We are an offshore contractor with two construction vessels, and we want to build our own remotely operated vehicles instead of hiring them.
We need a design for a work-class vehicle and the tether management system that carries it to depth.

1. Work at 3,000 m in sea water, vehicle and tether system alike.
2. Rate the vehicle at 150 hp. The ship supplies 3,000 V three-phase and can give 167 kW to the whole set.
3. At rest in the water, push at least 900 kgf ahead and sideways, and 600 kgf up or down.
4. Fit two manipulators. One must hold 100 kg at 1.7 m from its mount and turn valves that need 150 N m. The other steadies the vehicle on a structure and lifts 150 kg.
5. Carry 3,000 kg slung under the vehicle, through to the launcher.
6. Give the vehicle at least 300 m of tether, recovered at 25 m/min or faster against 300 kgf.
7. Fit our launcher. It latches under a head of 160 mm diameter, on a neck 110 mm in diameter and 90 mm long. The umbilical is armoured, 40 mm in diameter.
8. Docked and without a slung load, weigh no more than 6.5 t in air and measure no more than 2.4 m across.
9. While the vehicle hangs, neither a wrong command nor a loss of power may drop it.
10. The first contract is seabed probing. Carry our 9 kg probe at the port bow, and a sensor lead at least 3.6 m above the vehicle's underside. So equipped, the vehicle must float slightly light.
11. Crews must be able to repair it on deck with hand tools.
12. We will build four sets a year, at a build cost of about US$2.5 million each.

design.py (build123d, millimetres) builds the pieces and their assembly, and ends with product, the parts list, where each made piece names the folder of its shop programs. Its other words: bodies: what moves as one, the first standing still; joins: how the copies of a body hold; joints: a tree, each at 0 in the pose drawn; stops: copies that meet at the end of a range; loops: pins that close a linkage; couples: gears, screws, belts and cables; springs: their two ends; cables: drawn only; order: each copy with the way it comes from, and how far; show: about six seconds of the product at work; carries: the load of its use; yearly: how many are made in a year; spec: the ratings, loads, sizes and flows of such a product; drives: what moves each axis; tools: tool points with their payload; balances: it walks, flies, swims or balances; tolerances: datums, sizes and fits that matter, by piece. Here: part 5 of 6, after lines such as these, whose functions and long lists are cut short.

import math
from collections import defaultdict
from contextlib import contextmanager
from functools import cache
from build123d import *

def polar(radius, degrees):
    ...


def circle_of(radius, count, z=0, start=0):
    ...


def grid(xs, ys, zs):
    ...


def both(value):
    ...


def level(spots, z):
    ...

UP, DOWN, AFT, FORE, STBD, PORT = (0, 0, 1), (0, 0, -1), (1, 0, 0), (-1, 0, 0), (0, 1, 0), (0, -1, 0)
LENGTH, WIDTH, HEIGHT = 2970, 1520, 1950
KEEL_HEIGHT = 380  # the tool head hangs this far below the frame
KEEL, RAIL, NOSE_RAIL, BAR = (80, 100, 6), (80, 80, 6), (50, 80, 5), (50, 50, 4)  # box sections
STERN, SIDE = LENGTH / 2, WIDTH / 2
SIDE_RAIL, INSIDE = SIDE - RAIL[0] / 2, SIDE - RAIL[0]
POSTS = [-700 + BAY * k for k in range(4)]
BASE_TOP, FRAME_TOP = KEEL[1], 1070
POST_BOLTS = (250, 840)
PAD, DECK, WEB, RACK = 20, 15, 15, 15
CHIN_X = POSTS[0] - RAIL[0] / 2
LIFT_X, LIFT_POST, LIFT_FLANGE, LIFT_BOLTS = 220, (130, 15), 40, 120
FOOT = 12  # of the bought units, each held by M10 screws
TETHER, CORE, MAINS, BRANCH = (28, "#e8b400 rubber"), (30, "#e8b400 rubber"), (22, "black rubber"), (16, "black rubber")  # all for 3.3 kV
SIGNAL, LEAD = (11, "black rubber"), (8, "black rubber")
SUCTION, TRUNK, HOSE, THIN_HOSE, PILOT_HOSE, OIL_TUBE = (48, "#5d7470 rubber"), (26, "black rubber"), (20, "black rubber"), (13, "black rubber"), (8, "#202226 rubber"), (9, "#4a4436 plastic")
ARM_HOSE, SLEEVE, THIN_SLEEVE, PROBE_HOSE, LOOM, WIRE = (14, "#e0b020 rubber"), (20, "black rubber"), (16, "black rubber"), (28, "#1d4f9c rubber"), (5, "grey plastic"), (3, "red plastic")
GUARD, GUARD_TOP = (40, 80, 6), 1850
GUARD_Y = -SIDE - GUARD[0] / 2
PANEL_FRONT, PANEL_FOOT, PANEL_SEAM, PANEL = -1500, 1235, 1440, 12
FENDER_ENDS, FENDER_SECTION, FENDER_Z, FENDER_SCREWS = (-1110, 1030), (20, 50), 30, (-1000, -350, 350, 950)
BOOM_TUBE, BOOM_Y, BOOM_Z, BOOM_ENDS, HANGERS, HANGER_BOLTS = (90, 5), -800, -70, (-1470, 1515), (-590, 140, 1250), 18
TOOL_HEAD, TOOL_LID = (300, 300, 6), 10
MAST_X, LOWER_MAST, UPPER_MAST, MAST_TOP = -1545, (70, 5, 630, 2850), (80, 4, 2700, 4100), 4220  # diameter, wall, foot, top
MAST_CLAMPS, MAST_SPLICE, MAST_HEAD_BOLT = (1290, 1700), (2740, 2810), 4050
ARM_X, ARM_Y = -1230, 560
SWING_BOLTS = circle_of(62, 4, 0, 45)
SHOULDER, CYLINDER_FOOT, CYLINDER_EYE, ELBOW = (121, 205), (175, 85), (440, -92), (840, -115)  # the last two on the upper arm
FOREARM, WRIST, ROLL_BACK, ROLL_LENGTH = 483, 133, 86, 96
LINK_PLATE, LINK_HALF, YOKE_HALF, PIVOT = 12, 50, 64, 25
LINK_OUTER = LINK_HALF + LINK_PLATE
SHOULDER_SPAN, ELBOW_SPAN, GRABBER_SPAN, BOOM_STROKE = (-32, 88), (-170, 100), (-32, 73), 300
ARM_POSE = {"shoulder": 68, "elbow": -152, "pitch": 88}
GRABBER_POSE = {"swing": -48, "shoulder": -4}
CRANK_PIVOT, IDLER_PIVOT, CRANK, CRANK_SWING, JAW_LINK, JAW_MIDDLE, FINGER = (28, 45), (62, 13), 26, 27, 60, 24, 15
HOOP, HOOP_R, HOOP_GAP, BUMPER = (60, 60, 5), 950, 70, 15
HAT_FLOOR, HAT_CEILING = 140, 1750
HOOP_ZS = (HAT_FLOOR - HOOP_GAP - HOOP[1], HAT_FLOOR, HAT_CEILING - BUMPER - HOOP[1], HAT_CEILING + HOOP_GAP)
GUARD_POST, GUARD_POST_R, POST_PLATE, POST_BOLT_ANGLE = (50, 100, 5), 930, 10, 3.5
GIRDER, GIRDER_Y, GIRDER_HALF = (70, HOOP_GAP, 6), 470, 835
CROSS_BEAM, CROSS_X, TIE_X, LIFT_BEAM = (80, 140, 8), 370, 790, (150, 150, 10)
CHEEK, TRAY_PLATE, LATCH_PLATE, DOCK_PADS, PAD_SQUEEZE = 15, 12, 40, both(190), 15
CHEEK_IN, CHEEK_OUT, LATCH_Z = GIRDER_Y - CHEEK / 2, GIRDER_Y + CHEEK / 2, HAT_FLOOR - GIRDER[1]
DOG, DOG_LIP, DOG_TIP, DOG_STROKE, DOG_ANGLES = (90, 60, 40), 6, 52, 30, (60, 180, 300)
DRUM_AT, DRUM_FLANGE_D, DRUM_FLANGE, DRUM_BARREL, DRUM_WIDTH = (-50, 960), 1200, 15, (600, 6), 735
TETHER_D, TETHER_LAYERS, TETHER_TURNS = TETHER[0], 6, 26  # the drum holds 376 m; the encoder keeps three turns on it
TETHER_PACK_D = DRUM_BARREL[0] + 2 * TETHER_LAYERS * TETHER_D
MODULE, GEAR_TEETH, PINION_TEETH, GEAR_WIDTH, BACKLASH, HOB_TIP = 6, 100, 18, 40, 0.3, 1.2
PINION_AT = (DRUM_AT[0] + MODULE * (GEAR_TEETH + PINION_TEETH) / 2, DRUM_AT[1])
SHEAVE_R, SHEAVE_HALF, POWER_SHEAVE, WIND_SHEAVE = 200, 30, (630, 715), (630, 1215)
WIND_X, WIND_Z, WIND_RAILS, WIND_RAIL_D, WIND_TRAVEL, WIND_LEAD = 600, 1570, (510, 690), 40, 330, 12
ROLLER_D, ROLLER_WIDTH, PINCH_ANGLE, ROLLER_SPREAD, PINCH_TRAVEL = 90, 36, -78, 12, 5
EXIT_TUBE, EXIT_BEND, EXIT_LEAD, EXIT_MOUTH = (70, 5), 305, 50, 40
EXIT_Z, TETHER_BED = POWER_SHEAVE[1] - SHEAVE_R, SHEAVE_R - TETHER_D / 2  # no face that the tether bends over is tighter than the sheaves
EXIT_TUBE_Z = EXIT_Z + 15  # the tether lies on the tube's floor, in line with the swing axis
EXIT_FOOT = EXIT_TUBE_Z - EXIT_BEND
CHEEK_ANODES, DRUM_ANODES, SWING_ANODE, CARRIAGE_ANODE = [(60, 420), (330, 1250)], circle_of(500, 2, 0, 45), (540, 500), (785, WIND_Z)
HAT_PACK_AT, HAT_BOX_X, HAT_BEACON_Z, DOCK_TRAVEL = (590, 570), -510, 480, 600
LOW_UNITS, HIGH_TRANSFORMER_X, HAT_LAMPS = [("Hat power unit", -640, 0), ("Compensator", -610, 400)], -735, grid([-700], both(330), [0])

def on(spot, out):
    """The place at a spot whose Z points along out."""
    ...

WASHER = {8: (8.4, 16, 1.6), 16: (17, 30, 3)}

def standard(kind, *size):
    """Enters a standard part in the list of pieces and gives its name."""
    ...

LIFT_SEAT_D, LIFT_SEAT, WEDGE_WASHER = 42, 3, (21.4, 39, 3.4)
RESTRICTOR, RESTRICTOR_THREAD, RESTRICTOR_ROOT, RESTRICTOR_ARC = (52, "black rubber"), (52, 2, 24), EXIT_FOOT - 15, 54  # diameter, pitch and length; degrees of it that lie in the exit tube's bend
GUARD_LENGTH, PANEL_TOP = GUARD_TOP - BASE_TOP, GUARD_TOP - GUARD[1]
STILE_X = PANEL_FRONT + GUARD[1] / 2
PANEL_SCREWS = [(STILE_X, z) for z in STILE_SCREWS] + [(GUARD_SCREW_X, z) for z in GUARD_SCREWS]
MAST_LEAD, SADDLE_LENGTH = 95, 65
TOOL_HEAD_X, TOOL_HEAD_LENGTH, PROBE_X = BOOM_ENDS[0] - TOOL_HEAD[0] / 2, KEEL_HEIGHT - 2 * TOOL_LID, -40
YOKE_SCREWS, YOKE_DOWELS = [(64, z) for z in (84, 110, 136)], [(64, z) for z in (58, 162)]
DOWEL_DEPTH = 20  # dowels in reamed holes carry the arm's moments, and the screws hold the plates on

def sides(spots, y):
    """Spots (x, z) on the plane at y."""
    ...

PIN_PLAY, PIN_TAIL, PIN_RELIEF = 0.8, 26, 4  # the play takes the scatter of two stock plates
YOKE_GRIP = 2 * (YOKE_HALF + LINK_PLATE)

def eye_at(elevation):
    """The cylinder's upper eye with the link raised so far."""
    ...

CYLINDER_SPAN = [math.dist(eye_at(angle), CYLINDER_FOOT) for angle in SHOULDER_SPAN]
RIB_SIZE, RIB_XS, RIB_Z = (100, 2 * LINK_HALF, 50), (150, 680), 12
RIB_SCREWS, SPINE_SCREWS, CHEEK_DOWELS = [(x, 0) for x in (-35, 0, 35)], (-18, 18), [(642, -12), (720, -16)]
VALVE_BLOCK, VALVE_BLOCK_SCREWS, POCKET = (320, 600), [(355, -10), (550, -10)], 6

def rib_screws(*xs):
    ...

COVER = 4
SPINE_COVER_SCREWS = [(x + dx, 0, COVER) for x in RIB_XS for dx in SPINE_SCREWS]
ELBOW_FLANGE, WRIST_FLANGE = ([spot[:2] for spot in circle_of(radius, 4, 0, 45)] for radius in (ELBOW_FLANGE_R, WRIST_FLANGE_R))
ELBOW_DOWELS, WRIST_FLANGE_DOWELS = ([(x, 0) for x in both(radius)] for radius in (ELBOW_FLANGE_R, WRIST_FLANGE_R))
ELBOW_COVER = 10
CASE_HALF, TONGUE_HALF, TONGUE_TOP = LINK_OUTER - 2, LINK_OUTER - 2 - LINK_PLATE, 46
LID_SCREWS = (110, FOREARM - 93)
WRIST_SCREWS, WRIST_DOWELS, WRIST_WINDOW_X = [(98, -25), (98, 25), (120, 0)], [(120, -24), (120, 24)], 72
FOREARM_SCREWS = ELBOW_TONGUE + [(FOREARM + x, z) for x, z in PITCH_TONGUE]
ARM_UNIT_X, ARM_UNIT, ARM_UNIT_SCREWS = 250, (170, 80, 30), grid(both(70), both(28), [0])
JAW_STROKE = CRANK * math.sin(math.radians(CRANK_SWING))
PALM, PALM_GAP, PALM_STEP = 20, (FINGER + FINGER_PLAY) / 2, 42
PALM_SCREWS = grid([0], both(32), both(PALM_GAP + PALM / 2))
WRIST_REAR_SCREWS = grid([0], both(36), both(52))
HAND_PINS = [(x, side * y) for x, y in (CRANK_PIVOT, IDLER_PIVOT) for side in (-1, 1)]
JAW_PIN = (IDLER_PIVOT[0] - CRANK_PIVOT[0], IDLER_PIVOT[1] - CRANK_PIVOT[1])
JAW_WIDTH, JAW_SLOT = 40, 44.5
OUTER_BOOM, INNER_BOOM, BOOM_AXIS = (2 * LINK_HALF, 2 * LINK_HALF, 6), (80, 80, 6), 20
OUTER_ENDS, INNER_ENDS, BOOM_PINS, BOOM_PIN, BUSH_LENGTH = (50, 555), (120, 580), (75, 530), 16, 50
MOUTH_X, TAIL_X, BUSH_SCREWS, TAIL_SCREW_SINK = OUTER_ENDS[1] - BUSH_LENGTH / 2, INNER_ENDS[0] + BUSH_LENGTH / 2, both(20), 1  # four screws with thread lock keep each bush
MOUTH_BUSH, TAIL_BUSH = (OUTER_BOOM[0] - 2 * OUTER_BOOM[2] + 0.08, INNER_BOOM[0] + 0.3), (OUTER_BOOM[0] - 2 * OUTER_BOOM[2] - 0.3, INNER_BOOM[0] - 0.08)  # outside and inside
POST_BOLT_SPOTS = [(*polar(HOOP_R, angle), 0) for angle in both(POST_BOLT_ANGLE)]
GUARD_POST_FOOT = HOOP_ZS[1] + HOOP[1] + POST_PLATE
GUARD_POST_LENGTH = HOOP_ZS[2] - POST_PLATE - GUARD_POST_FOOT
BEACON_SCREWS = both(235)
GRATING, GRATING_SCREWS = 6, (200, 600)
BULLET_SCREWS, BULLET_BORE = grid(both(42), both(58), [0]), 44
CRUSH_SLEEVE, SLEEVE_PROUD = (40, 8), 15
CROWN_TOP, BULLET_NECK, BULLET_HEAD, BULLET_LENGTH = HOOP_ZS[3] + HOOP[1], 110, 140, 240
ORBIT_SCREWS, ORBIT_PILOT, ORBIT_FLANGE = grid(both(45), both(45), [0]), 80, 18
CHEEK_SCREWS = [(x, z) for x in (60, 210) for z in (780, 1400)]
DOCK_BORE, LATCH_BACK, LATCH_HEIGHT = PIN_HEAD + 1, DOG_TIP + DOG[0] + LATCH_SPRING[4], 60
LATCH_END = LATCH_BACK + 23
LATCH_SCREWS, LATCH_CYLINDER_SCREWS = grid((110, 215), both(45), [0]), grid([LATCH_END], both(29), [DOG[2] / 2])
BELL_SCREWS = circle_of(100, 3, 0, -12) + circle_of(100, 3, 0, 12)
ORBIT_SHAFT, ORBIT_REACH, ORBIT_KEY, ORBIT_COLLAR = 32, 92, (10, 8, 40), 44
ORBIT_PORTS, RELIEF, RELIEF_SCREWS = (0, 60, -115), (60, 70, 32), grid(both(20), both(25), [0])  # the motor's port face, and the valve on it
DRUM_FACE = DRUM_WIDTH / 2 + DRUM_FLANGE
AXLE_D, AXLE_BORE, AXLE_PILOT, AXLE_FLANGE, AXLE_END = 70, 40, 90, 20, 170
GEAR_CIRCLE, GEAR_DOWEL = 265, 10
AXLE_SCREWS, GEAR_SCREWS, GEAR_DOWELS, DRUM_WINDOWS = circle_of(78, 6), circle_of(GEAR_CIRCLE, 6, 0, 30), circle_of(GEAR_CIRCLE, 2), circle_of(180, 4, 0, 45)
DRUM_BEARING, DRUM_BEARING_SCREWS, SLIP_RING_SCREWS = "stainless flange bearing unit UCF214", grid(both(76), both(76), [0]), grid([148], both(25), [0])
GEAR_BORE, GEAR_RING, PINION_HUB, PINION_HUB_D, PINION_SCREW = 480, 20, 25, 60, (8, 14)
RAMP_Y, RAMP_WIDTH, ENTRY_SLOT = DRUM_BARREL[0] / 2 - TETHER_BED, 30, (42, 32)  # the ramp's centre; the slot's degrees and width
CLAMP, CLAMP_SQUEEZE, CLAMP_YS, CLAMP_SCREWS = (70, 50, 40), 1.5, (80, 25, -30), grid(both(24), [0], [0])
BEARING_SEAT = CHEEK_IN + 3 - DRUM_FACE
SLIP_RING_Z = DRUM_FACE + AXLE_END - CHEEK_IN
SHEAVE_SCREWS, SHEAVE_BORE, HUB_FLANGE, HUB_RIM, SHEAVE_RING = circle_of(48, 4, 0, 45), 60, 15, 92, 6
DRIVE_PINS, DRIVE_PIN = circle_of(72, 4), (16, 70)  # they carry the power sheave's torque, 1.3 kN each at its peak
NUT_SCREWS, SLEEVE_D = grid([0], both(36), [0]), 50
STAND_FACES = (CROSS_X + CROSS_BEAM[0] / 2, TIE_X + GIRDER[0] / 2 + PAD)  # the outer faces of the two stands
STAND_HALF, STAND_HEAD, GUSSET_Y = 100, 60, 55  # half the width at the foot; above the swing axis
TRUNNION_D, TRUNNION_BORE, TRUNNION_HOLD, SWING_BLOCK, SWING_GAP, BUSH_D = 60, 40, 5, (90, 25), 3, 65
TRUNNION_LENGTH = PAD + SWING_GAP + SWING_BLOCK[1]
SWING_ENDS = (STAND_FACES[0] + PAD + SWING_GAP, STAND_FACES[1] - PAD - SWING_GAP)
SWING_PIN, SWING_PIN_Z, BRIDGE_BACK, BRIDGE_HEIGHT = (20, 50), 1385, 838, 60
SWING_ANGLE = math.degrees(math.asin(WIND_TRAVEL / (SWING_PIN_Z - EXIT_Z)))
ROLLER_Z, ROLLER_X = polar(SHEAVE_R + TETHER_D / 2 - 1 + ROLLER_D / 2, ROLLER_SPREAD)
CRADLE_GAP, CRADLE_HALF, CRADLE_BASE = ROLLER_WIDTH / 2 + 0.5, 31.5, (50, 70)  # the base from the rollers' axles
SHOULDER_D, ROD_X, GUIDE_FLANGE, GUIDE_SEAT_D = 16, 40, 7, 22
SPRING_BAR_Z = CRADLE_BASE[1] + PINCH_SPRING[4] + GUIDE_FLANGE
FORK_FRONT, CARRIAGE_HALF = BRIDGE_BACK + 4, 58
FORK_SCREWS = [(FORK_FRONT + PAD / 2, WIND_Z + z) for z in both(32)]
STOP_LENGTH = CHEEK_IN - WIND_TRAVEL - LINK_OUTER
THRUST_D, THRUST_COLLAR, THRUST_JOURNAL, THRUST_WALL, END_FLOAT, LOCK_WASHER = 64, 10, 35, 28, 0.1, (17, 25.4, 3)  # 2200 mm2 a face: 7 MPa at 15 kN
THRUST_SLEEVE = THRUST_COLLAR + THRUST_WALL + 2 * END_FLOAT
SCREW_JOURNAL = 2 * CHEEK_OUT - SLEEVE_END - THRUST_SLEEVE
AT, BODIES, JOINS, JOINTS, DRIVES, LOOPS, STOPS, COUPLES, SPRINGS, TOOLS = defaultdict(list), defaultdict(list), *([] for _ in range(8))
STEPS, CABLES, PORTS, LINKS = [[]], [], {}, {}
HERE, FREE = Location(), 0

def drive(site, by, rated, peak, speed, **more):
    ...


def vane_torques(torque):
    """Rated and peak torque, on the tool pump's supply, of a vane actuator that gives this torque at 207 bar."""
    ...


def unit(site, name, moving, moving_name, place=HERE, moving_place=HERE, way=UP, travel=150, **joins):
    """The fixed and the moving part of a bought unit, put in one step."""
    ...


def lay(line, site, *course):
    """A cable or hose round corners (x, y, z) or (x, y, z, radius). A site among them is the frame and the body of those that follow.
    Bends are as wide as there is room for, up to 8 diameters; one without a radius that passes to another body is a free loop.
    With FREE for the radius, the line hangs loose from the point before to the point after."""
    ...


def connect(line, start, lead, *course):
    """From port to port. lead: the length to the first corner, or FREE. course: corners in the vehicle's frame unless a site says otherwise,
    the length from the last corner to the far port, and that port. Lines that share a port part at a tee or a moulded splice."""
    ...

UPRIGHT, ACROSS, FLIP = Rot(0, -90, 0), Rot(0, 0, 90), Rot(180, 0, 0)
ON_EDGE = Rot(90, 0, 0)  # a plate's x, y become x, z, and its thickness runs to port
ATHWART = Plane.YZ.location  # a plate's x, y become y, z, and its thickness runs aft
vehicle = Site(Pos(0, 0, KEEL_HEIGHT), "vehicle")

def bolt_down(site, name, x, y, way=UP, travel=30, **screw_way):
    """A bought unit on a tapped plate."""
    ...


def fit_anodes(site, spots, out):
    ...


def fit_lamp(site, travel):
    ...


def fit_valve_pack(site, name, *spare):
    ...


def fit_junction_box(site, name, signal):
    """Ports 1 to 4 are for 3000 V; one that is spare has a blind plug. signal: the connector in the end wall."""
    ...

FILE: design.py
def fit_job_equipment():
    v, guard_z, face = vehicle, (GUARD_TOP + BASE_TOP) / 2, -SIDE - GUARD[0]
    v.put("Fender", Pos(0, -SIDE - FENDER_SECTION[0] / 2, FENDER_Z), PORT)
    v.screws(8, 30, grid(FENDER_SCREWS, [-SIDE - FENDER_SECTION[0]], [FENDER_Z]), PORT, kind="Flat screw")
    with v.group("boom", DOWN):
        boom = v.put("Low boom", on((BOOM_ENDS[0], BOOM_Y, BOOM_Z), AFT))
        for x in HANGERS:
            v.put("Boom hanger", Pos(x - PAD / 2, 0, 0) * ATHWART, AFT, BOOM_ENDS[1] - x + 50, weld=boom)
        head = v.put("Tool head", Pos(TOOL_HEAD_X, BOOM_Y, TOOL_HEAD_LENGTH / 2 - KEEL_HEIGHT) * UPRIGHT, FORE, weld=boom)
        v.put("Tool head lid", Pos(TOOL_HEAD_X, BOOM_Y, -2 * TOOL_LID), weld=head)
        bolt_down(v.at(Pos(TOOL_HEAD_X, BOOM_Y, -TOOL_LID)), "Probe drive", PROBE_X, 0, travel=360)
    v.screws(10, 120, grid(HANGERS, [y - SIDE_RAIL for y in both(HANGER_BOLTS)], [BASE_TOP]), UP)
    with v.group("panel and mast", PORT):
        post = v.put("Panel post", Pos(POSTS[0], GUARD_Y, guard_z) * UPRIGHT)
        rail = v.put("Panel rail", Pos((CHIN_X + PANEL_FRONT) / 2, GUARD_Y, GUARD_TOP - GUARD[1] / 2), FORE, weld=post)
        v.put("Panel stile", Pos(STILE_X, GUARD_Y, (PANEL_TOP + PANEL_FOOT) / 2) * UPRIGHT, DOWN, weld=rail)
        mast = v.at(Pos(MAST_X, GUARD_Y, 0))
        for z in MAST_CLAMPS:
            mast.put("Mast saddle", Pos(0, 0, z), FORE)
        mast.put("Lower mast", Pos(0, 0, LOWER_MAST[2]), FORE)
        mast.bolts(12, 180, grid([-LOWER_MAST[0] / 2], [0], MAST_CLAMPS), FORE, PANEL_FRONT + GUARD[1] - MAST_X + LOWER_MAST[0] / 2)
        mast.put("Upper mast", Pos(0, 0, UPPER_MAST[2]), travel=200)
        mast.bolts(12, 100, grid([-UPPER_MAST[0] / 2], [0], MAST_SPLICE), FORE, UPPER_MAST[0])
        mast.put("Mast head", Pos(0, 10, UPPER_MAST[3]) * ON_EDGE)
        mast.port("mast head", (MAST_LEAD - 12, 0, UPPER_MAST[3] - 55), DOWN)
        mast.bolts(12, 100, [(0, -UPPER_MAST[0] / 2, MAST_HEAD_BOLT)], PORT, UPPER_MAST[0])
        for name in ("Upper panel", "Lower panel"):
            v.put(name, Pos(0, face, 0) * ON_EDGE, PORT)
        v.screws(8, 25, [(x, face - PANEL, z) for x, z in PANEL_SCREWS], PORT, kind="Flat screw")
    v.put("Stern guard", Pos(POSTS[3], GUARD_Y, guard_z) * UPRIGHT, PORT)
    v.bolts(12, 140, grid((POSTS[0], POSTS[3]), [face], POST_BOLTS), PORT, GUARD[0] + RAIL[0], singly=True)


def raised(spot, angle=0):
    """At a spot (x, z) of an arm's plane, turned up by an angle."""
    return Pos(spot[0], 0, spot[1]) * Rot(0, -angle, 0)


def beside(y, side):
    """A link plate whose inner face is y from the middle."""
    return Pos(0, side * (y + LINK_PLATE / 2) + LINK_PLATE / 2, 0) * ON_EDGE


def less(span, pose):
    return [end - pose for end in span]


def fit_pin(site, name, spot, half):
    site.several(name, sides([spot], -half), PORT, 2 * half + 30)
    site.several(standard("Washer", 16), sides([spot], half + PIN_PLAY), STBD, 30)
    site.several(standard("Lock nut", 16), sides([spot], half + PIN_PLAY + WASHER[16][2]), STBD, 30)


def fit_dowels(site, d, spots, out, *into, length=LINK_PLATE + DOWEL_DEPTH):
    """Driven in flush with the plate's face at the spots."""
    site.several(standard("Dowel", d, length), [Vector(spot) - Vector(out) * length for spot in spots], out, length + 3, press=into)


def fit_dowel_pair(site, d, spots, out, plate, actuator):
    """Both are tight in the actuator; the first is tight in the plate too, and the second stands in its slot."""
    fit_dowels(site, d, spots[:1], out, plate, actuator)
    fit_dowels(site, d, spots[1:], out, actuator)

def fit_swing(base, name, span, pose):
    turret = base.joint(f"{name} swing", "hinge", Rot(0, 0, pose), span=less(span, pose))
    shaft, housing = unit(base, "Swing shaft", turret, "Swing housing")
    drive(turret, [shaft, housing], *vane_torques(1200), 30)
    for side in (-1, 1):
        yoke = turret.put("Yoke", beside(YOKE_HALF, side), (0, side, 0))
        fit_dowel_pair(turret, 16, sides(YOKE_DOWELS, side * (YOKE_HALF + LINK_PLATE)), (0, side, 0), yoke, housing)
        turret.screws(12, 30, sides(YOKE_SCREWS, side * (YOKE_HALF + LINK_PLATE)), (0, side, 0), housing, LINK_PLATE)
    return turret, shaft


def fit_shoulder_cylinder(turret, link, name, elevation, rated):
    top = eye_at(elevation)
    length, angle = math.dist(top, CYLINDER_FOOT), math.degrees(math.atan2(top[1] - CYLINDER_FOOT[1], top[0] - CYLINDER_FOOT[0]))
    barrel = turret.joint(f"{name} cylinder", "hinge", raised(CYLINDER_FOOT, angle), PORT)
    rod = barrel.joint(f"{name} rod", "slide", Pos(length, 0, 0), AFT, less(CYLINDER_SPAN, length))
    fit_pin(turret, "Yoke pin", SHOULDER, YOKE_GRIP / 2)
    drive(link, unit(barrel, "Shoulder barrel", rod, "Shoulder rod", way=DOWN), rated, 4700, 30)
    fit_pin(turret, "Yoke pin", CYLINDER_FOOT, YOKE_GRIP / 2)
    fit_pin(link, "Link pin", CYLINDER_EYE, LINK_OUTER)
    for line, x in (("A", 82), ("sensor", 66), ("B", 50)):
        barrel.port(f"{name} shoulder {line}", (x, 32, 0), STBD)
    LOOPS.append({"between": [rod.body, link.body], "at": rod.point(), "axis": rod.way(PORT)})


def fit_wrist(site, name):
    """The wrist unit with its rear face at the site: case, spindle and jaw piston."""
    hand = site.joint(f"{name} roll", "hinge", Pos(ROLL_LENGTH, 0, 0), AFT)
    piston = hand.joint(f"{name} jaw", "slide", axis=AFT, span=both(JAW_STROKE))
    parts = [site.add("Wrist case"), hand.add("Wrist spindle"), piston.add("Jaw piston")]
    site.step(parts, AFT, 100)
    drive(hand, parts[:2], 170, 200, 210)
    drive(piston, parts[1:], 19000, 26000, 10)
    return hand, piston, parts


def fit_hand(hand, piston, spindle, name, lever, angle, idlers):
    piston.put("Tee", Pos(CRANK_PIVOT[0], 0, 0), AFT, 30)
    palms = [hand.put("Palm", Pos(0, 0, -PALM_GAP - PALM / 2), DOWN)]
    fingers = []
    for side, flip in (("left", HERE), ("right", FLIP)):
        half = hand.at(flip)
        first = half.joint(f"{name} {side} finger", "hinge", Pos(*CRANK_PIVOT) * Rot(0, 0, angle), span=both(CRANK_SWING))
        first.put(lever, way=UP if side == "left" else DOWN, travel=80)
        LOOPS.append({"type": "slot", "between": [piston.body, first.body], "at": half.point((CRANK_PIVOT[0], CRANK_PIVOT[1] - CRANK, 0)), "axis": half.way(UP), "along": half.way(STBD)})
        if idlers:
            second = half.joint(f"{name} {side} idler", "hinge", Pos(*IDLER_PIVOT) * Rot(0, 0, angle), span=both(CRANK_SWING))
            second.put("Idler link", way=AFT)
            fingers.append((side, first, second))
    palms.append(hand.put("Palm", Pos(0, 0, PALM_GAP + PALM / 2)))
    hand.threads(spindle, 8, PALM_SCREWS, AFT, 9.9)
    hand.screws(8, 50, [(PALM_STEP, y, z) for _, y, z in PALM_SCREWS], AFT)
    hand.several(standard("Dowel", 10, 55), level(HAND_PINS if idlers else HAND_PINS[:2], -27.5), UP, 60, press=palms)
    for side, first, second in fingers:
        jaw = first.joint(f"{name} {side} jaw", "hinge", Pos(JAW_LINK, 0, 0) * Rot(0, 0, -angle), span=both(CRANK_SWING))
        jaw.several(standard("Dowel", 10, JAW_WIDTH), level([(0, 0), JAW_PIN], -JAW_WIDTH / 2), UP, 50, press=jaw.put("Jaw", way=AFT))
        LOOPS.append({"between": [second.body, jaw.body], "at": jaw.point((*JAW_PIN, 0)), "axis": jaw.way(UP)})


def fit_forearm(upper, fore, wrist):
    with fore.group("forearm", AFT, 200):
        elbow, elbow_shaft = unit(fore, "Elbow case", upper, "Elbow shaft", moving_place=raised(ELBOW))
        fore.put("Forearm side", Pos(0, -TONGUE_HALF, 0) * ON_EDGE, PORT)
        pitch, pitch_shaft = unit(fore, "Pitch case", wrist, "Pitch shaft", Pos(FOREARM, 0, 0), way=STBD)
        fore.put("Forearm side", FLIP * Pos(0, -TONGUE_HALF, 0) * ON_EDGE, STBD)
        for side in (-1, 1):
            for case, spots in ((elbow, FOREARM_SCREWS[:3]), (pitch, FOREARM_SCREWS[3:])):
                fore.screws(10, 30, sides(spots, side * CASE_HALF), (0, side, 0), case, LINK_PLATE, "Flat screw")
        fore.put("Forearm floor", Pos(0, 0, -TONGUE_TOP - COVER), DOWN)
        floor = fore.at(Pos(ARM_UNIT_X, 0, -TONGUE_TOP))
        floor.screws(5, 12, level(ARM_UNIT_SCREWS, -COVER), DOWN, floor.put("Arm controller"), COVER)
        fore.put("Forearm lid", Pos(0, 0, TONGUE_TOP))
        for side in (-1, 1):
            for case, x in zip((elbow, pitch), LID_SCREWS):
                fore.screws(6, 16, [(x, 0, side * (TONGUE_TOP + COVER))], (0, 0, side), case, COVER)
    drive(fore, [elbow, elbow_shaft], *vane_torques(1400), 45)
    drive(wrist, [pitch, pitch_shaft], *vane_torques(650), 60)
    return elbow_shaft, pitch_shaft


def wire_arm(turret, upper, fore, wrist, yaw):
    """The valve block feeds swing and shoulder from below, and the forearm round the outside of the elbow. A sleeve of six hoses passes on beside the pitch axis
    to the yaw actuator's port block, and one of four over the yaw axis to the wrist; the resolvers' lead goes with them."""
    front, back = VALVE_BLOCK
    for line, y, z in (("P", -20, -15), ("plug", 0, -15), ("T", 20, -15), ("oil", 0, 0)):
        upper.port(f"arm {line}", (front, y, z), FORE)
    for k, (line, port) in enumerate(((PILOT_HOSE, "A"), (LEAD, "sensor"), (PILOT_HOSE, "B"))):
        x, drop, z = 345 + 20 * k, 150 + 16 * k, 140 - 20 * k
        upper.port(f"arm swing valve {port}", (x, -41, -38), DOWN)
        upper.port(f"arm shoulder valve {port}", (x, 41, -38), DOWN)
        turret.port(f"arm swing {port}", (0, -80, z), PORT)
        connect(line, f"arm swing {port}", 40, turret, (400 + 20 * k, -120, z, FREE), drop, f"arm swing valve {port}")
        connect(line, f"arm shoulder valve {port}", drop, upper, (130 - 8 * k, 110, -480 - 24 * k, FREE), 60, f"arm shoulder {port}")
    elbow, pitch, top, ends = 140, FOREARM - 125, ARM_UNIT[2] - TONGUE_TOP, [ARM_UNIT_X + x for x in both(ARM_UNIT[0] / 2)]
    to_yaw = [(430, 170, -90, FREE), wrist, (WRIST_WINDOW_X, 250, -6), (WRIST_WINDOW_X, LINK_OUTER, -6)]
    for line, y, *onward in (*[(PILOT_HOSE, y, (178, y, 180), (178, y, 10), (elbow, y, 10)) for y in (-32, -23)],
                             *[(PILOT_HOSE, y, (110, y, 180), (215, y, 10), (pitch, y, 10)) for y in (-14, -5)],
                             (SLEEVE, 11, (70, 11, 180), *to_yaw),
                             (SIGNAL, 29, (190, 29, 180), (220, 29, top))):  # oil-filled: 24 V, bus, seven valves and two sensors
        lay(line, upper, (back, y, -26), (ELBOW[0], y, -26), (ELBOW[0] + 100, y, -26, FREE), fore, (-140, y, 60, FREE), (-60, y, 120), (20, y, 180), *onward)
    for start, end in zip(ends, (elbow, pitch)):
        lay(LOOM, fore, (start, 0, top - 15), (end, 0, top - 15))
    lay(LEAD, fore, (305, 30, top), (305, 30, 70), (280, 100, 70), (460, 20, -210, FREE), wrist, (WRIST_WINDOW_X, 140, 11, 50), (WRIST_WINDOW_X, LINK_OUTER, 11))
    for line, z, out, bow, over, y in ((THIN_SLEEVE, 6, 170, (20, -40), 190, -10), (LEAD, -11, 90, (-40, -170), 130, 10)):
        lay(line, wrist, (WRIST_WINDOW_X, -LINK_OUTER, z), (WRIST_WINDOW_X, -out, z), (*bow, over, FREE), yaw, (-60, y, over, FREE), (0, y, over), (158, y, over), (158, y, math.sqrt(56 ** 2 - y ** 2)))


def fit_arm():
    base, pose, cheek = vehicle.at(Pos(ARM_X, ARM_Y, BASE_TOP + PAD) * Rot(0, 0, 180)), ARM_POSE, LINK_OUTER + LINK_PLATE
    with base.group("arm", AFT, 500):
        turret, foot_flange = fit_swing(base, "arm", both(120), 0)
        upper = turret.joint("arm shoulder", "hinge", raised(SHOULDER, pose["shoulder"]), PORT, less(SHOULDER_SPAN, pose["shoulder"]))
        fore = upper.joint("arm elbow", "hinge", raised(ELBOW, pose["elbow"]), PORT, less(ELBOW_SPAN, pose["elbow"]))
        wrist = fore.joint("arm pitch", "hinge", raised((FOREARM, 0), pose["pitch"]), PORT, less(both(90), pose["pitch"]))
        yaw = wrist.joint("arm yaw", "hinge", Pos(WRIST, 0, 0), UP, both(90))
        with upper.group("upper arm", AFT):
            plates, cheeks = {-1: upper.put("Upper arm right", beside(LINK_HALF, -1))}, {}
            for x in RIB_XS:
                upper.put("Arm rib", Pos(x, 0, RIB_Z), STBD)
            valves = upper.put("Arm valve block", way=STBD)
            plates[1] = upper.put("Upper arm left", beside(LINK_HALF, 1), STBD)
            for side in (-1, 1):
                out = (0, side, 0)
                upper.several("Pivot bush", [(0, side * LINK_OUTER, 0)], out, 20, press=plates[side])
                upper.screws(10, 30, sides(rib_screws(RIB_XS[0]), side * LINK_OUTER), out)
                upper.screws(8, 20, sides(VALVE_BLOCK_SCREWS, side * (LINK_OUTER - POCKET)), out, valves, LINK_PLATE - POCKET)
                cheeks[side] = upper.put("Elbow cheek", beside(LINK_OUTER, side), out)
                fit_dowels(upper, 12, sides(CHEEK_DOWELS, side * cheek), out, cheeks[side], plates[side], length=2 * LINK_PLATE)
                upper.screws(10, 45, sides(rib_screws(RIB_XS[1]), side * cheek), out)
            cover = upper.at(Pos(0, 0, RIB_Z + RIB_SIZE[2] / 2))
            cover.put("Upper arm cover")
            cover.screws(6, 16, SPINE_COVER_SCREWS, UP)
        fit_shoulder_cylinder(turret, upper, "arm", pose["shoulder"], 2900)
        elbow_shaft, pitch_shaft = fit_forearm(upper, fore, wrist)
        for side in (-1, 1):
            out, hub = (0, side, 0), upper.at(raised(ELBOW))
            fit_dowel_pair(hub, 12, sides(ELBOW_DOWELS, side * cheek), out, cheeks[side], elbow_shaft)
            hub.several("Elbow cover", [(0, side * cheek, 0)], out)
            hub.screws(10, 40, sides(ELBOW_FLANGE, side * (cheek + ELBOW_COVER)), out, elbow_shaft, LINK_PLATE + ELBOW_COVER)
            cheeks[side] = wrist.put("Wrist cheek", beside(LINK_OUTER, side), out)
            fit_dowel_pair(wrist, 10, sides(WRIST_FLANGE_DOWELS, side * cheek), out, cheeks[side], pitch_shaft)
            wrist.screws(8, 25, sides(WRIST_FLANGE, side * cheek), out, pitch_shaft, LINK_PLATE)
        yaw_case, yaw_shaft = unit(wrist, "Yaw case", yaw, "Yaw shaft", Pos(WRIST, 0, 0), ON_EDGE, AFT)
        drive(yaw, [yaw_case, yaw_shaft], *vane_torques(650), 60)
        for side in (-1, 1):
            fit_dowel_pair(wrist, 10, sides(WRIST_DOWELS, side * cheek), (0, side, 0), cheeks[side], yaw_case)
            wrist.screws(8, 25, sides(WRIST_SCREWS, side * cheek), (0, side, 0), yaw_case, LINK_PLATE)
            cheeks[side] = yaw.put("Wrist cheek", ON_EDGE * beside(LINK_OUTER, side), (0, 0, side), 30)
            fit_dowel_pair(yaw, 10, level(WRIST_FLANGE_DOWELS, side * cheek), (0, 0, side), cheeks[side], yaw_shaft)
            yaw.screws(8, 25, level(WRIST_FLANGE, side * cheek), (0, 0, side), yaw_shaft, LINK_PLATE)
        hand, piston, parts = fit_wrist(yaw.at(Pos(ROLL_BACK, 0, 0)), "arm")
        for side in (-1, 1):
            fit_dowel_pair(yaw, 10, level([(x, -y) for x, y in WRIST_DOWELS], side * cheek), (0, 0, side), cheeks[side], parts[0])
            yaw.screws(8, 25, level(WRIST_SCREWS, side * cheek), (0, 0, side), parts[0], LINK_PLATE)
        fit_hand(hand, piston, parts[1], "arm", "Crank link", JAW_MIDDLE, True)
    base.screws(12, 40, level(SWING_BOLTS, -PAD), DOWN, foot_flange, PAD)
    TOOLS.append({"on": parts[1], "at": hand.point((150, 0, 0)), "payload_kg": 122})
    wire_arm(turret, upper, fore, wrist, yaw)


def fit_grabber():
    base, pose = vehicle.at(Pos(ARM_X, -ARM_Y, BASE_TOP + PAD) * Rot(0, 0, 180)), GRABBER_POSE
    with base.group("grabber", [(0, 0, 20), (600, 0, 0)]):
        turret, foot_flange = fit_swing(base, "grabber", both(52.5), pose["swing"])
        boom = turret.joint("grabber shoulder", "hinge", raised(SHOULDER, pose["shoulder"]), PORT, less(GRABBER_SPAN, pose["shoulder"]))
        axis = boom.at(Pos(0, 0, BOOM_AXIS))
        slide = axis.joint("grabber boom", "slide", axis=AFT, span=(0, BOOM_STROKE))
        with boom.group("outer boom", AFT):
            outer = axis.put("Outer boom", Pos(sum(OUTER_ENDS) / 2, 0, 0))
            plates = {side: boom.put("Grabber side", beside(LINK_HALF, side), (0, side, 0), weld=outer) for side in (-1, 1)}
            for side in (-1, 1):
                boom.several("Pivot bush", [(0, side * LINK_OUTER, 0)], (0, side, 0), 20, press=plates[side])
            with slide.group("inner boom", AFT, 520):
                inner = slide.put("Inner boom", Pos(sum(INNER_ENDS) / 2, 0, 0))
                slide.put("Wrist plate", Pos(INNER_ENDS[1], 0, 0) * ATHWART, AFT, weld=inner)
                drive(slide, unit(axis, "Boom barrel", slide, "Boom rod", *[Pos(BOOM_PINS[0], 0, 0)] * 2, FORE, 450), 15000, 19900, 80)
                slide.several(standard("Dowel", BOOM_PIN, INNER_BOOM[0]), [(BOOM_PINS[1], -INNER_BOOM[0] / 2, 0)], STBD, 90, press=inner)
                axis.put("Mouth bush", Pos(MOUTH_X, 0, 0), [(-440, 0, 0)], press=outer)
                slide.put("Tail bush", Pos(TAIL_X, 0, 0), FORE, 55, press=inner)
                for side in (-1, 1):
                    slide.screws(4, 8, grid([TAIL_X], [side * (TAIL_BUSH[0] / 2 - TAIL_SCREW_SINK)], BUSH_SCREWS), (0, side, 0), kind="Flat screw")
                hand, piston, parts = fit_wrist(slide.at(Pos(INNER_ENDS[1] + LINK_PLATE, 0, 0)), "grabber")
                slide.screws(8, 25, [(INNER_ENDS[1], y, z) for _, y, z in WRIST_REAR_SCREWS], FORE, parts[0], LINK_PLATE)
            for side in (-1, 1):
                seats = grid([MOUTH_X], BUSH_SCREWS, [side * OUTER_BOOM[1] / 2])
                axis.several(standard("Washer", 8), seats, (0, 0, side), 10)
                axis.screws(8, 10, level(seats, side * (OUTER_BOOM[1] / 2 + WASHER[8][2])), (0, 0, side))
            axis.several(standard("Dowel", BOOM_PIN, 120), [(BOOM_PINS[0], -60, 0)], STBD, 130, press=plates.values())
        fit_shoulder_cylinder(turret, boom, "grabber", pose["shoulder"], 2900)
        fit_hand(hand, piston, parts[1], "grabber", "Claw", CRANK_SWING, False)
    base.screws(12, 40, level(SWING_BOLTS, -PAD), DOWN, foot_flange, PAD)
    TOOLS.append({"on": parts[1], "at": hand.point((170, 0, 0)), "payload_kg": 180})
    for line, side in zip("AB", (-1, 1)):
        base.port(f"grabber swing {line}", (-77, 12 * side, 14), FORE)
        axis.port(f"grabber boom {line}", (BOOM_PINS[0] + 23, 10 * side, 21), FORE)
        for function, x in (("roll", 12), ("jaw", 37)):
            slide.port(f"grabber {function} {line}", (INNER_ENDS[1] + LINK_PLATE + x, 14 * side, LINK_OUTER), UP)
    base.port("grabber swing sensor", (-78, 0, 14), FORE)
    slide.port("grabber roll sensor", (INNER_ENDS[1] + LINK_PLATE + 12, 0, LINK_OUTER), UP)


def athwart(site, spot, y=0, way=STBD):
    """A site at (x, z) whose Z lies across the hat."""
    return site.at(Plane((spot[0], y, spot[1]), x_dir=AFT, z_dir=way).location)


def upright_plate(y, thick):
    return Pos(0, y + thick / 2, 0) * ON_EDGE


def weld_hat(hat):
    def hoop(k, **joins):
        return hat.put("Hoop", Pos(0, 0, HOOP_ZS[k]), **joins)

    def between_hoops(name, z, under):
        middle = z + HOOP_GAP / 2
        spacers = [hat.put("Hoop spacer", Pos(*spot) * UPRIGHT, weld=under) for spot in circle_of(HOOP_R, 4, middle)]
        return spacers, [hat.put(name, Pos(0, y, middle), weld=under) for y in both(GIRDER_Y)]

    spacers, girders = between_hoops("Floor girder", LATCH_Z, hoop(0))
    tie = hat.put("Aft tie", Pos(TIE_X, 0, LATCH_Z + GIRDER[1] / 2) * ACROSS, weld=girders)
    hoop(1, weld=spacers + girders)
    beams = [hat.put("Cross beam", Pos(x, 0, LATCH_Z + CROSS_BEAM[1] / 2) * ACROSS, weld=girders) for x in both(CROSS_X)]
    hat.put("Latch plate", Pos(0, 0, LATCH_Z - LATCH_PLATE), DOWN, weld=beams)
    hat.put("Low tray", Pos(0, 0, HAT_FLOOR), weld=girders)
    stands = [hat.put("Sheave stand", Pos(x, 0, EXIT_Z) * ATHWART, weld=beam) for x, beam in ((STAND_FACES[0], beams[1]), (STAND_FACES[1] - PAD, tie))]
    gussets = [hat.put("Stand gusset", upright_plate(y, CHEEK), weld=[beams[1], stands[0]]) for y in both(GUSSET_Y)]
    bracket = hat.put("Tube bracket", Pos(EXIT_BEND + EXIT_LEAD - CHEEK, 0, 0) * ATHWART, weld=[beams[1], *gussets])
    with hat.group("exit tube", FORE, 60):
        bend = hat.put("Exit tube", Pos(EXIT_BEND, 0, EXIT_TUBE_Z) * ON_EDGE, weld=bracket)
        hat.put("Exit mouth", Pos(0, 0, EXIT_FOOT), DOWN, weld=bend)
    hat.put("Valve stand", upright_plate(-GIRDER_Y, TRAY_PLATE), weld=girders[0])
    cheeks = [hat.put("Cheek", upright_plate(y, CHEEK), weld=girder) for y, girder in zip(both(GIRDER_Y), girders)]
    with hat.group("crown"):
        lower = hoop(2)
        bumpers = [hat.put("Bumper", Pos(0, 0, HAT_CEILING - BUMPER) * Rot(0, 0, 90 * k), weld=lower) for k in range(4)]
        spacers = [hat.put("Hoop spacer", Pos(*spot) * UPRIGHT, weld=bumper) for spot, bumper in zip(circle_of(HOOP_R, 4, HAT_CEILING + HOOP_GAP / 2), bumpers)]
        girders = [hat.put("Crown girder", Pos(0, y, HAT_CEILING + HOOP_GAP / 2), weld=[bumpers[0], bumpers[2], cheek]) for y, cheek in zip(both(GIRDER_Y), cheeks)]
        hoop(3, weld=spacers + girders)
        with hat.group("lift beam"):
            beam = hat.put("Lift beam", Pos(0, 0, CROWN_TOP - LIFT_BEAM[1] / 2) * ACROSS, weld=girders)
            hat.several("Crush sleeve", level(BULLET_SCREWS, CROWN_TOP - LIFT_BEAM[2]), DOWN, 160, weld=beam)
        hat.put("High tray", Pos(0, 0, HAT_CEILING - TRAY_PLATE), DOWN, weld=girders)
    for side in (-1, 1):
        fit_anodes(hat, sides(CHEEK_ANODES, side * CHEEK_IN), (0, -side, 0))


def past_exit_tube(side):
    """The way out of the dock: up, aside from the tube, and ahead."""
    return [(0, 0, 210), (0, math.copysign(100, side), 0), (-1400, 0, 0)]


def fit_latch(hat, number, angle):
    latch = hat.at(Pos(0, 0, LATCH_Z) * Rot(0, 0, angle))
    dog, axis = latch.joint(f"latch {number}", "slide", Pos(DOG_TIP, 0, 0), AFT, (0, DOG_STROKE)), DOG[2] / 2
    with hat.group(dog.body, past_exit_tube(polar(1, angle)[1])):
        latch.put("Latch housing")
        spring = dog.put("Latch spring", on((LATCH_BACK - DOG_TIP, 0, axis), FORE), DOWN)
        dog.put("Latch dog", way=FORE)
        drive(dog, unit(latch, "Latch barrel", dog, "Latch rod", Pos(LATCH_END, 0, axis), Pos(LATCH_END - DOG_TIP, 0, axis), AFT), 9000, 12000, 30)
        latch.screws(8, 25, [(x + 12, y, z) for x, y, z in LATCH_CYLINDER_SCREWS], AFT)
    latch.screws(12, 80, level(LATCH_SCREWS, LATCH_HEIGHT), UP, travel=170)
    for name, x in (("open", 22), ("switches", 48), ("shut", 72)):
        latch.port(f"{dog.body} {name}", (LATCH_END + x, 0, axis + 19), UP)
    SPRINGS.append({"copy": spring, "from": [hat.body, latch.point((LATCH_BACK, 0, axis))], "to": [dog.body, dog.point((DOG[0], 0, axis))]})
    return dog


def fit_orbital(site, rotor, turn=HERE, relief="Winch relief", **joins):
    pair = unit(site, "Orbital motor", rotor, "Orbital shaft", moving_place=turn, way=DOWN, travel=110)
    JOINS.extend([pair[1], other, kind] for kind, other in joins.items())
    site.screws(10, 30, level(ORBIT_SCREWS, -ORBIT_FLANGE), DOWN, singly=True)
    valve = site.at(Pos(*ORBIT_PORTS) * Rot(-90, 0, 0))
    valve.put(relief, travel=20)
    valve.screws(8, 45, level(RELIEF_SCREWS, RELIEF[2]), UP, pair[0], RELIEF[2])
    for line, x in zip("AB", both(15)):
        valve.port(f"{rotor.body} {line}", (x, 0, RELIEF[2] + 8), UP)
    site.port(f"{rotor.body} encoder", (0, 0, -190), DOWN)
    return pair


def fit_sheave(sheave, name, way, pins=()):
    with sheave.group(sheave.body, way):
        hub = sheave.put(name)
        if pins:
            sheave.several(standard("Dowel", *DRIVE_PIN), level(pins, -SHEAVE_HALF - HUB_FLANGE), UP, 20, press=hub)
        sheave.put("Sheave half", FLIP)
        sheave.put("Sheave half")
        sheave.put("Sheave ring", Pos(0, 0, SHEAVE_HALF))
        sheave.screws(8, 80, level(SHEAVE_SCREWS, SHEAVE_HALF + SHEAVE_RING), UP)


def fit_pinch_rollers(pinch, bar):
    """pinch: between the rollers' axles, with Z away from the sheave."""
    cradle = pinch.joint("pinch", "slide", span=(0, PINCH_TRAVEL))
    seats, rods = grid(both(ROD_X), [0], [SPRING_BAR_Z - GUIDE_FLANGE]), grid(both(ROD_X), [0], [CRADLE_BASE[1]])
    guides = [pinch.put("Spring guide", Pos(x, 0, SPRING_BAR_Z), DOWN, press=bar) for x in both(ROD_X)]
    for seat, rod in zip(seats, rods):
        SPRINGS.append({"copy": cradle.put("Pinch spring", Pos(*rod), DOWN), "from": [pinch.body, pinch.point(seat)], "to": [cradle.body, cradle.point(rod)]})
    with cradle.group("cradle", DOWN, 1100):
        fork = cradle.put("Cradle")
        for number, x in enumerate(both(ROLLER_X), 1):
            cradle.joint(f"roller {number}", "hinge", Pos(x, 0, 0), STBD).put("Roller", ON_EDGE, DOWN)
            cradle.several("Roller pin", [(x, -CRADLE_GAP, 0)], STBD, 75)
    washers = cradle.several(standard("Washer", SHOULDER_D), level(rods, SPRING_BAR_Z + CHEEK), UP)
    cradle.several("Guide rod", rods, UP, 125)
    STOPS.extend({"joint": cradle.body, "at": at, "between": pair} for at, pair in ((0, [washers[0], bar]), (PINCH_TRAVEL, [fork, guides[0]])))


def fit_swing_frame(hat):
    frame = hat.joint("swing frame", "hinge", Pos(SWING_ENDS[0], 0, EXIT_Z), AFT, both(SWING_ANGLE)).at(Pos(-SWING_ENDS[0], 0, -EXIT_Z))
    pinch = frame.at(raised(POWER_SHEAVE, PINCH_ANGLE - 90) * Pos(0, 0, ROLLER_Z))
    with frame.group("swing frame", UP, 1700):
        plate = frame.put("Swing plate", beside(LINK_HALF, -1))
        blocks = [frame.put("Swing block", Pos(x, 0, EXIT_Z) * ATHWART, STBD, weld=plate) for x in (SWING_ENDS[0], SWING_ENDS[1] - SWING_BLOCK[1])]
        bridge = frame.put("Swing bridge", Pos(BRIDGE_BACK - SWING_BLOCK[1], 0, SWING_PIN_Z) * ATHWART, STBD, weld=plate)
        bar = pinch.put("Spring bar", Pos(0, 0, SPRING_BAR_Z) * ACROSS, STBD, weld=plate)
        frame.put("Swing plate", beside(LINK_HALF, 1), STBD, weld=[*blocks, bridge, bar])
        for x, out, block_copy in zip(SWING_ENDS, (FORE, AFT), blocks):
            frame.several("Trunnion bush", [(x, 0, EXIT_Z)], out, press=block_copy)
        frame.several(standard("Dowel", *SWING_PIN), [(BRIDGE_BACK - SWING_BLOCK[1], 0, SWING_PIN_Z)], AFT, press=bridge)
        fit_pinch_rollers(pinch, bar)
        sheave = athwart(frame, POWER_SHEAVE).joint("power sheave", "hinge")
        fit_sheave(sheave, "Drive hub", [(*polar(120, -180 - PINCH_ANGLE), 0), (500, 0, 0)], DRIVE_PINS)
        drive(sheave, fit_orbital(athwart(frame, POWER_SHEAVE, -LINK_OUTER), sheave.at(Pos(0, 0, -LINK_OUTER)), press="Drive hub-1"), 300, 380, 200)
        fit_sheave(athwart(frame, WIND_SHEAVE).joint("wind sheave", "hinge"), "Idler hub", [(-450, 0, 0)])
        fit_pin(frame, "Link pin", WIND_SHEAVE, LINK_OUTER)
        fit_anodes(frame, sides([SWING_ANODE], LINK_OUTER), STBD)
    for x, turn, way in zip(STAND_FACES, (0, 180), ([(0, 0, -TRUNNION_LENGTH - 2), (0, 150, 0)], DOWN)):
        stand = hat.at(Pos(x, 0, EXIT_Z) * Rot(0, 0, turn) * ATHWART)
        stand.put("Trunnion", way=way)
        stand.screws(8, STAND_HEAD - TRUNNION_D // 2 + TRUNNION_HOLD, [(0, STAND_HEAD, PAD / 2)], STBD)
    return frame


def fit_level_wind(hat, frame):
    axis = (WIND_X, WIND_Z)
    carriage, motor = hat.joint("level wind", "slide", Pos(*sides([axis], 0)[0]), STBD, both(WIND_TRAVEL)).at(Pos(-axis[0], 0, -axis[1])), athwart(hat, axis, -CHEEK_OUT)
    screw = motor.joint("lead screw", "hinge")
    with hat.group("level wind", AFT, 700):
        lead_screw, nut = unit(screw, "Lead screw", athwart(carriage, axis), "Lead nut")
        plates = [carriage.put("Carriage side", beside(LINK_HALF, -1), PORT, 450)]
        for x in WIND_RAILS:
            athwart(carriage, (x, WIND_Z)).put("Guide sleeve")
        plates.append(carriage.put("Carriage side", beside(LINK_HALF, 1), STBD, 450))
        screw.put("Thrust sleeve", Pos(0, 0, SCREW_JOURNAL))
        carriage.put("Swing fork", Pos(FORK_FRONT, 0, 0) * ATHWART, AFT)
        for end in (-1, 1):
            athwart(carriage, axis).screws(8, 25, level(NUT_SCREWS, end * LINK_OUTER), (0, 0, end), nut, LINK_PLATE)
            carriage.screws(10, 35, sides(FORK_SCREWS, end * LINK_OUTER), (0, end, 0))
        fit_anodes(carriage, sides([CARRIAGE_ANODE], LINK_OUTER), STBD)
        rails = [athwart(hat, (x, WIND_Z)).put("Wind rail", travel=560) for x in WIND_RAILS]
        for end, plate in zip((-1, 1), plates):
            stop = hat.several("Rail stop", [(WIND_RAILS[1], end * (CHEEK_IN - STOP_LENGTH), WIND_Z)], (0, end, 0), 80, press=rails[1])
            STOPS.append({"joint": carriage.body, "at": end * WIND_TRAVEL, "between": [plate, *stop]})
    for end in (-1, 1):
        hat.screws(12, 35, grid(WIND_RAILS, [end * CHEEK_OUT], [WIND_Z]), (0, end, 0))
    far = athwart(hat, axis, CHEEK_OUT, PORT)
    far.put("Screw bearing", way=DOWN)
    far.screws(10, 30, level(ORBIT_SCREWS, -ORBIT_FLANGE), DOWN)
    cap = screw.at(Pos(0, 0, SCREW_JOURNAL + THRUST_SLEEVE))
    cap.put("Thrust cap")
    cap.put("Lock washer", Pos(0, 0, THRUST_COLLAR))
    cap.screws(16, 40, [(0, 0, THRUST_COLLAR + LOCK_WASHER[2])], UP, lead_screw, THRUST_COLLAR + LOCK_WASHER[2] + 1)
    drive(carriage, fit_orbital(motor, screw, relief="Wind relief"), 10000, 15000, 25)
    COUPLES.append({"follows": screw.body, "drive": carriage.body, "ratio": -360 / WIND_LEAD, "between": [lead_screw, nut], "unit": True, "starts": 2})
    LOOPS.append({"type": "slot", "between": [carriage.body, frame.body], "at": frame.point((FORK_FRONT + PAD / 2, 0, SWING_PIN_Z)), "axis": frame.way(AFT), "along": frame.way(UP)})
    return carriage

def fit_drum(hat):
    motor, mesh = athwart(hat, PINION_AT, CHEEK_OUT, PORT), Rot(0, 0, 180 / PINION_TEETH)
    pinion = motor.joint("pinion", "hinge")
    case, shaft = fit_orbital(motor, pinion, mesh)
    on_shaft = Pos(0, 0, CHEEK_OUT - DRUM_FACE - GEAR_WIDTH - 2) * mesh
    small = pinion.put("Pinion", on_shaft, [(0, 0, 80), (-1300, 0, 0)])
    pinion.at(on_shaft).several(standard("Set screw", *PINION_SCREW), [(0, ORBIT_SHAFT / 2 + 0.01 + PINION_SCREW[1], -PINION_HUB / 2)], STBD, 20)
    middle = athwart(hat, DRUM_AT)
    drum = middle.joint("drum", "hinge")
    with hat.group("drum", FORE, 1700):
        anchor = drum.at(Pos(0, 0, -DRUM_WIDTH / 2))
        port_flange = anchor.put("Drum flange", FLIP)
        ramp = anchor.put("Drum ramp", Pos(0, RAMP_Y, 0), weld=port_flange)
        barrel = anchor.put("Drum barrel", weld=[port_flange, ramp])
        gear_flange = drum.put("Drum flange", Pos(0, 0, DRUM_WIDTH / 2), weld=barrel)
        window = DRUM_WINDOWS[3]
        for y in CLAMP_YS:
            anchor.put("Tether clamp", Pos(SHEAVE_R, y, 0), [(0, 0, 60), (window[0] - SHEAVE_R, window[1] - y, 0), (0, 0, -160)])
            anchor.screws(10, 35, [(SHEAVE_R + x, y, -DRUM_FLANGE) for x, _, _ in CLAMP_SCREWS], DOWN)
        anchor.put("Tether", way="wound")
        rings = [drum.put("Drum gear", Pos(0, 0, DRUM_FACE + z)) for z in range(0, GEAR_WIDTH, GEAR_RING)]
        fit_dowels(drum, GEAR_DOWEL, level(GEAR_DOWELS, DRUM_FACE + GEAR_WIDTH), UP, gear_flange, *rings, length=GEAR_WIDTH + DRUM_FLANGE)
        drum.screws(12, 55, level(GEAR_SCREWS, DRUM_FACE + GEAR_WIDTH), UP)
        fit_anodes(drum, level(DRUM_ANODES, DRUM_FACE), UP)
        for side, flip in ((-1, FLIP), (1, HERE)):
            end, seat = drum.at(flip * Pos(0, 0, DRUM_FACE)), middle.at(flip * Pos(0, 0, CHEEK_IN))
            axle = end.put("Stub axle")
            end.screws(12, 35, level(AXLE_SCREWS, AXLE_FLANGE), UP)
            hat.put("Bearing plate", upright_plate(side * (CHEEK_IN - PAD / 2), PAD), (0, side, 0))
            JOINS.append([unit(seat, "Drum bearing", end, "Drum bearing ring", moving_place=Pos(0, 0, BEARING_SEAT))[1], axle, "press"])
            seat.screws(16, 40, level(DRUM_BEARING_SCREWS, 22), UP)
        JOINS.append([unit(seat, "Slip ring", drum, "Slip ring rotor", moving_place=Pos(0, 0, CHEEK_IN))[1], axle, "press"])
        seat.screws(10, 30, level(SLIP_RING_SCREWS, FOOT), UP)
    for side in (-1, 1):
        hat.screws(16, 35, sides(CHEEK_SCREWS, side * CHEEK_OUT), (0, side, 0))
    seat.port("slip ring", (0, -70, SLIP_RING_Z + 130), PORT)
    seat.port("slip ring oil", (0, -70, SLIP_RING_Z + 175), PORT)
    lie, first_turn = TETHER_D / 2, (DRUM_BARREL[0] + TETHER_D) / 2
    lay(TETHER, anchor, (-5, first_turn, lie), (SHEAVE_R, first_turn, lie, SHEAVE_R), (SHEAVE_R, -260, lie, SHEAVE_R), (0, -260, 260, SHEAVE_R), (0, 0, 640, SHEAVE_R),
        drum, (0, 0, CHEEK_IN + SLIP_RING_Z - 30))
    drive(drum, [case, shaft], 1550, 2000, 90, brake=True)
    COUPLES.append({"follows": pinion.body, "drive": drum.body, "ratio": GEAR_TEETH / PINION_TEETH, "between": [small, rings[1]]})


def fit_guard_posts(hat):
    foot_z, head_z = GUARD_POST_FOOT, GUARD_POST_FOOT + GUARD_POST_LENGTH
    for k in range(4):
        site = hat.at(Rot(0, 0, 90 * k))
        with site.group(f"guard post {k + 1}", AFT):
            post = site.put("Guard post", Pos(GUARD_POST_R, 0, (foot_z + head_z) / 2) * UPRIGHT)
            site.put("Post plate", Pos(0, 0, foot_z - POST_PLATE), DOWN, weld=post)
            site.put("Post plate", Pos(0, 0, head_z), weld=post)
        site.bolts(10, 90, level(POST_BOLT_SPOTS, foot_z), UP, POST_PLATE + HOOP[1])
        site.bolts(10, 100, level(POST_BOLT_SPOTS, head_z), DOWN, POST_PLATE + HOOP[1] + BUMPER)
    beacon = site.at(Plane((GUARD_POST_R + GUARD_POST[1] / 2, 0, HAT_BEACON_Z), x_dir=UP, z_dir=AFT).location)
    beacon.put("Hat beacon")
    beacon.screws(10, 20, grid(BEACON_SCREWS, [0], [10]), UP)


def fit_hat():
    hat = vehicle.joint("top hat", "slide", Pos(LIFT_X, 0, HEIGHT), UP, (0, DOCK_TRAVEL), comes_out=True, holds_by="load", after={f"latch {k}": DOG_STROKE for k in (1, 2, 3)})
    weld_hat(hat)
    for name in ("Bell mouth", "Docking cone"):
        hat.put(name, Pos(0, 0, LATCH_Z - LATCH_PLATE), DOWN)
    for spot in level(BELL_SCREWS, LATCH_Z):
        hat.put(standard("Screw", 12, 70), Pos(*spot), past_exit_tube(spot[1]))
    pads = hat.several("Dock pad", grid(DOCK_PADS, both(GIRDER_Y), [LATCH_Z]), DOWN)
    with hat.group("umbilical termination"):
        hat.put("Umbilical socket", Pos(0, 0, CROWN_TOP))
        hat.put("Armour potting", Pos(0, 0, CROWN_TOP), "poured")
    hat.port("umbilical", (0, 0, CROWN_TOP + BULLET_LENGTH), DOWN)
    seats = level(BULLET_SCREWS, CROWN_TOP - LIFT_BEAM[1] - SLEEVE_PROUD)
    hat.several("Wedge washer", seats, DOWN, 400)
    hat.screws(20, 200, level(seats, seats[0][2] - WEDGE_WASHER[2]), DOWN, travel=400)
    dogs = [fit_latch(hat, number, angle) for number, angle in enumerate(DOG_ANGLES, 1)]
    frame = fit_swing_frame(hat)
    carriage = fit_level_wind(hat, frame)
    fit_drum(hat)
    for name, x, y in LOW_UNITS:
        bolt_down(hat.at(Pos(0, 0, HAT_FLOOR + TRAY_PLATE)), name, x, y, [(0, 0, 60), (-700, 0, 0)], singly=True, then=(0, 0, 60))
    ceiling = hat.at(Pos(0, 0, HAT_CEILING - TRAY_PLATE))
    fit_junction_box(ceiling.at(Pos(HAT_BOX_X, 0, 0) * ACROSS * FLIP * Rot(0, 0, 180)), "hat box", "Connector")
    bolt_down(ceiling.at(Pos(HIGH_TRANSFORMER_X, 0, 0) * ACROSS * FLIP), "Transformer", 0, 0, travel=100, singly=True, then=(0, 0, 80))
    for spot in HAT_LAMPS:
        fit_lamp(ceiling.at(Pos(*spot)), 150)
    fit_valve_pack(hat.at(Plane((HAT_PACK_AT[0], -GIRDER_Y - TRAY_PLATE / 2, HAT_PACK_AT[1]), x_dir=DOWN, z_dir=PORT).location), "hat pack", "A4", "B4")
    fit_guard_posts(hat)
    for turn in (0, 180):
        roof = hat.at(Pos(0, 0, HOOP_ZS[3]) * Rot(0, 0, turn))
        roof.put("Grating", way=[(0, 0, 100), (200, 0, 0)])
        roof.screws(10, 16, grid(GRATING_SCREWS, both(GIRDER_Y), [GRATING]), UP)
    STOPS.append({"joint": hat.body, "at": 0, "between": [pads[0], "Port float-1"]})
    return hat, frame, carriage, {f"{name}-{k}": dog.way((DOG_STROKE, 0, 0)) for k, dog in enumerate(dogs, 1) for name in ("Latch dog", "Latch rod")}


# ---------------------------------------------------------------- cables and hoses, tied to the frame and to each other
def lay_tether():
    """Off the drum's top layer, round both sheaves, along the swing axis, and down the exit tube, bend restrictor and lift post to its socket."""
    top, aft, tip = WIND_SHEAVE[1] + SHEAVE_R, POWER_SHEAVE[0] + SHEAVE_R, math.radians(RESTRICTOR_ARC)
    knee = EXIT_FOOT + EXIT_BEND * math.tan(tip / 2)
    leaves = DRUM_AT[0] + math.sqrt((TETHER_PACK_D / 2) ** 2 - (top - DRUM_AT[1]) ** 2)
    lay(TETHER, carriage, (leaves, 0, top), swing_frame, (aft, 0, top, SHEAVE_R), (aft, 0, EXIT_Z, SHEAVE_R), hat, ((EXIT_Z - knee) * math.tan(tip), 0, EXIT_Z, SHEAVE_R), (0, 0, knee, EXIT_BEND),
        *PORTS["tether core"][:2])
    up, along = polar(knee - RESTRICTOR_ROOT, RESTRICTOR_ARC)
    lay(RESTRICTOR, hat, (along, 0, knee + up), (0, 0, knee, EXIT_BEND), vehicle, (LIFT_X, 0, HEIGHT + RESTRICTOR_ROOT))  # the restrictor's links, as they lie when docked


def sheave_loop(x):
    """Hangs from the swing frame and rises inside the valve stand."""
    return hat, (x, -440, 300, FREE), (x, -440, 680, 50)


def arm_loop(x, y, z=131):
    """Out through the upper arm's cover, and in a free arch to the deck behind the arm."""
    return LINKS["arm shoulder"], (x + 50, y, 600, FREE), vehicle, (x - 1310, ARM_Y - y, z, 50)


def grabber_arch(y):
    """From the boom's heel over the swing axis to the deck."""
    lane = -630 - 1.2 * y
    return LINKS["grabber shoulder"], (18, y, 500, FREE), vehicle, (-760, lane, 600, FREE), (-960, lane, 128, 30)


def grabber_coil(lane):
    """One open turn on top of the boom gives the wrist its stroke."""
    out, back = 4 + 10 * lane, 10 * lane - 60
    return (LINKS["grabber boom"], (230, out, 60, 100), (230, out, 400, FREE), LINKS["grabber shoulder"], (460, back, 400, FREE), (460, back, BOOM_AXIS + 58, 100),
            (18, back, BOOM_AXIS + 58), *grabber_arch(back))


def grabber_bight(lane):
    """From the shoulder cylinder round the outside of the base."""
    return LINKS["grabber swing"], (-80 - 6 * lane, 150 + 12 * lane, 85, FREE), vehicle, (-1080, -680 - 12 * lane, 128, 100)


def wire_hat():
    """The umbilical's core, the 3000 V feeds, lamps, bus and switches."""
    connect(CORE, "umbilical", 480, hat, (-125, 40, 1655), 90, "hat box 1")
    connect(MAINS, "hat box 2", 270, hat, (-10, 510, 1725), (-10, 470, 1115), 85, "slip ring")
    connect(BRANCH, "hat box 3", 60, hat, (-310, -105, 1650), (-850, -145, 1600), (-865, 0, 1550), (-865, 0, 515), 60, "Hat power unit-1 plug")
    connect(BRANCH, "hat box 4", 70, hat, (-320, -150, 1655), 105, "Transformer-1 in")
    connect(LEAD, "power sheave encoder", 35, swing_frame, (700, -287, 715), (700, -177, 680), (700, -177, 615), (700, -177, 300, FREE), *sheave_loop(700), (670, -565, 680), (670, -565, 345), 30, "hat pack plug")
    connect(SIGNAL, "Transformer-1 out", 40, hat, (-645, 60, 1465), (-605, 65, 1660), 50, "Lamp-2")
    connect(SIGNAL, "Transformer-1 out", 45, hat, (-640, -20, 1475), (-610, -20, 1660), 50, "Lamp-1")
    connect(SIGNAL, "Lamp-1", 45, hat, (-570, -485, 1730), (335, -490, 1730), (335, -490, 435), 60, "hat pack plug")
    connect(LEAD, "hat box signal", 15, hat, (-420, -480, 1740), (530, -490, 1740), (540, -490, 1585), (540, -700, 1585), 30, "lead screw encoder")
    connect(LEAD, "lead screw encoder", 30, hat, (540, -700, 1570), (540, -505, 1565), (505, -460, 1270), (505, -470, 825), (505, -575, 635), (515, -580, 345), 30, "hat pack plug")
    connect(LEAD, "pinion encoder", 30, hat, (365, 700, 960), (365, 500, 960), (400, 500, 220), (465, -210, 220), (500, -490, 290), 35, "hat pack plug")
    connect(LEAD, "latch 3 switches", 35, hat, (320, -270, 195), (320, -460, 230), 35, "hat pack plug")
    connect(LEAD, "latch 2 switches", 50, hat, (-15, -140, 160), 45, "latch 3 switches")
    connect(LEAD, "latch 1 switches", 50, 50, "latch 2 switches")
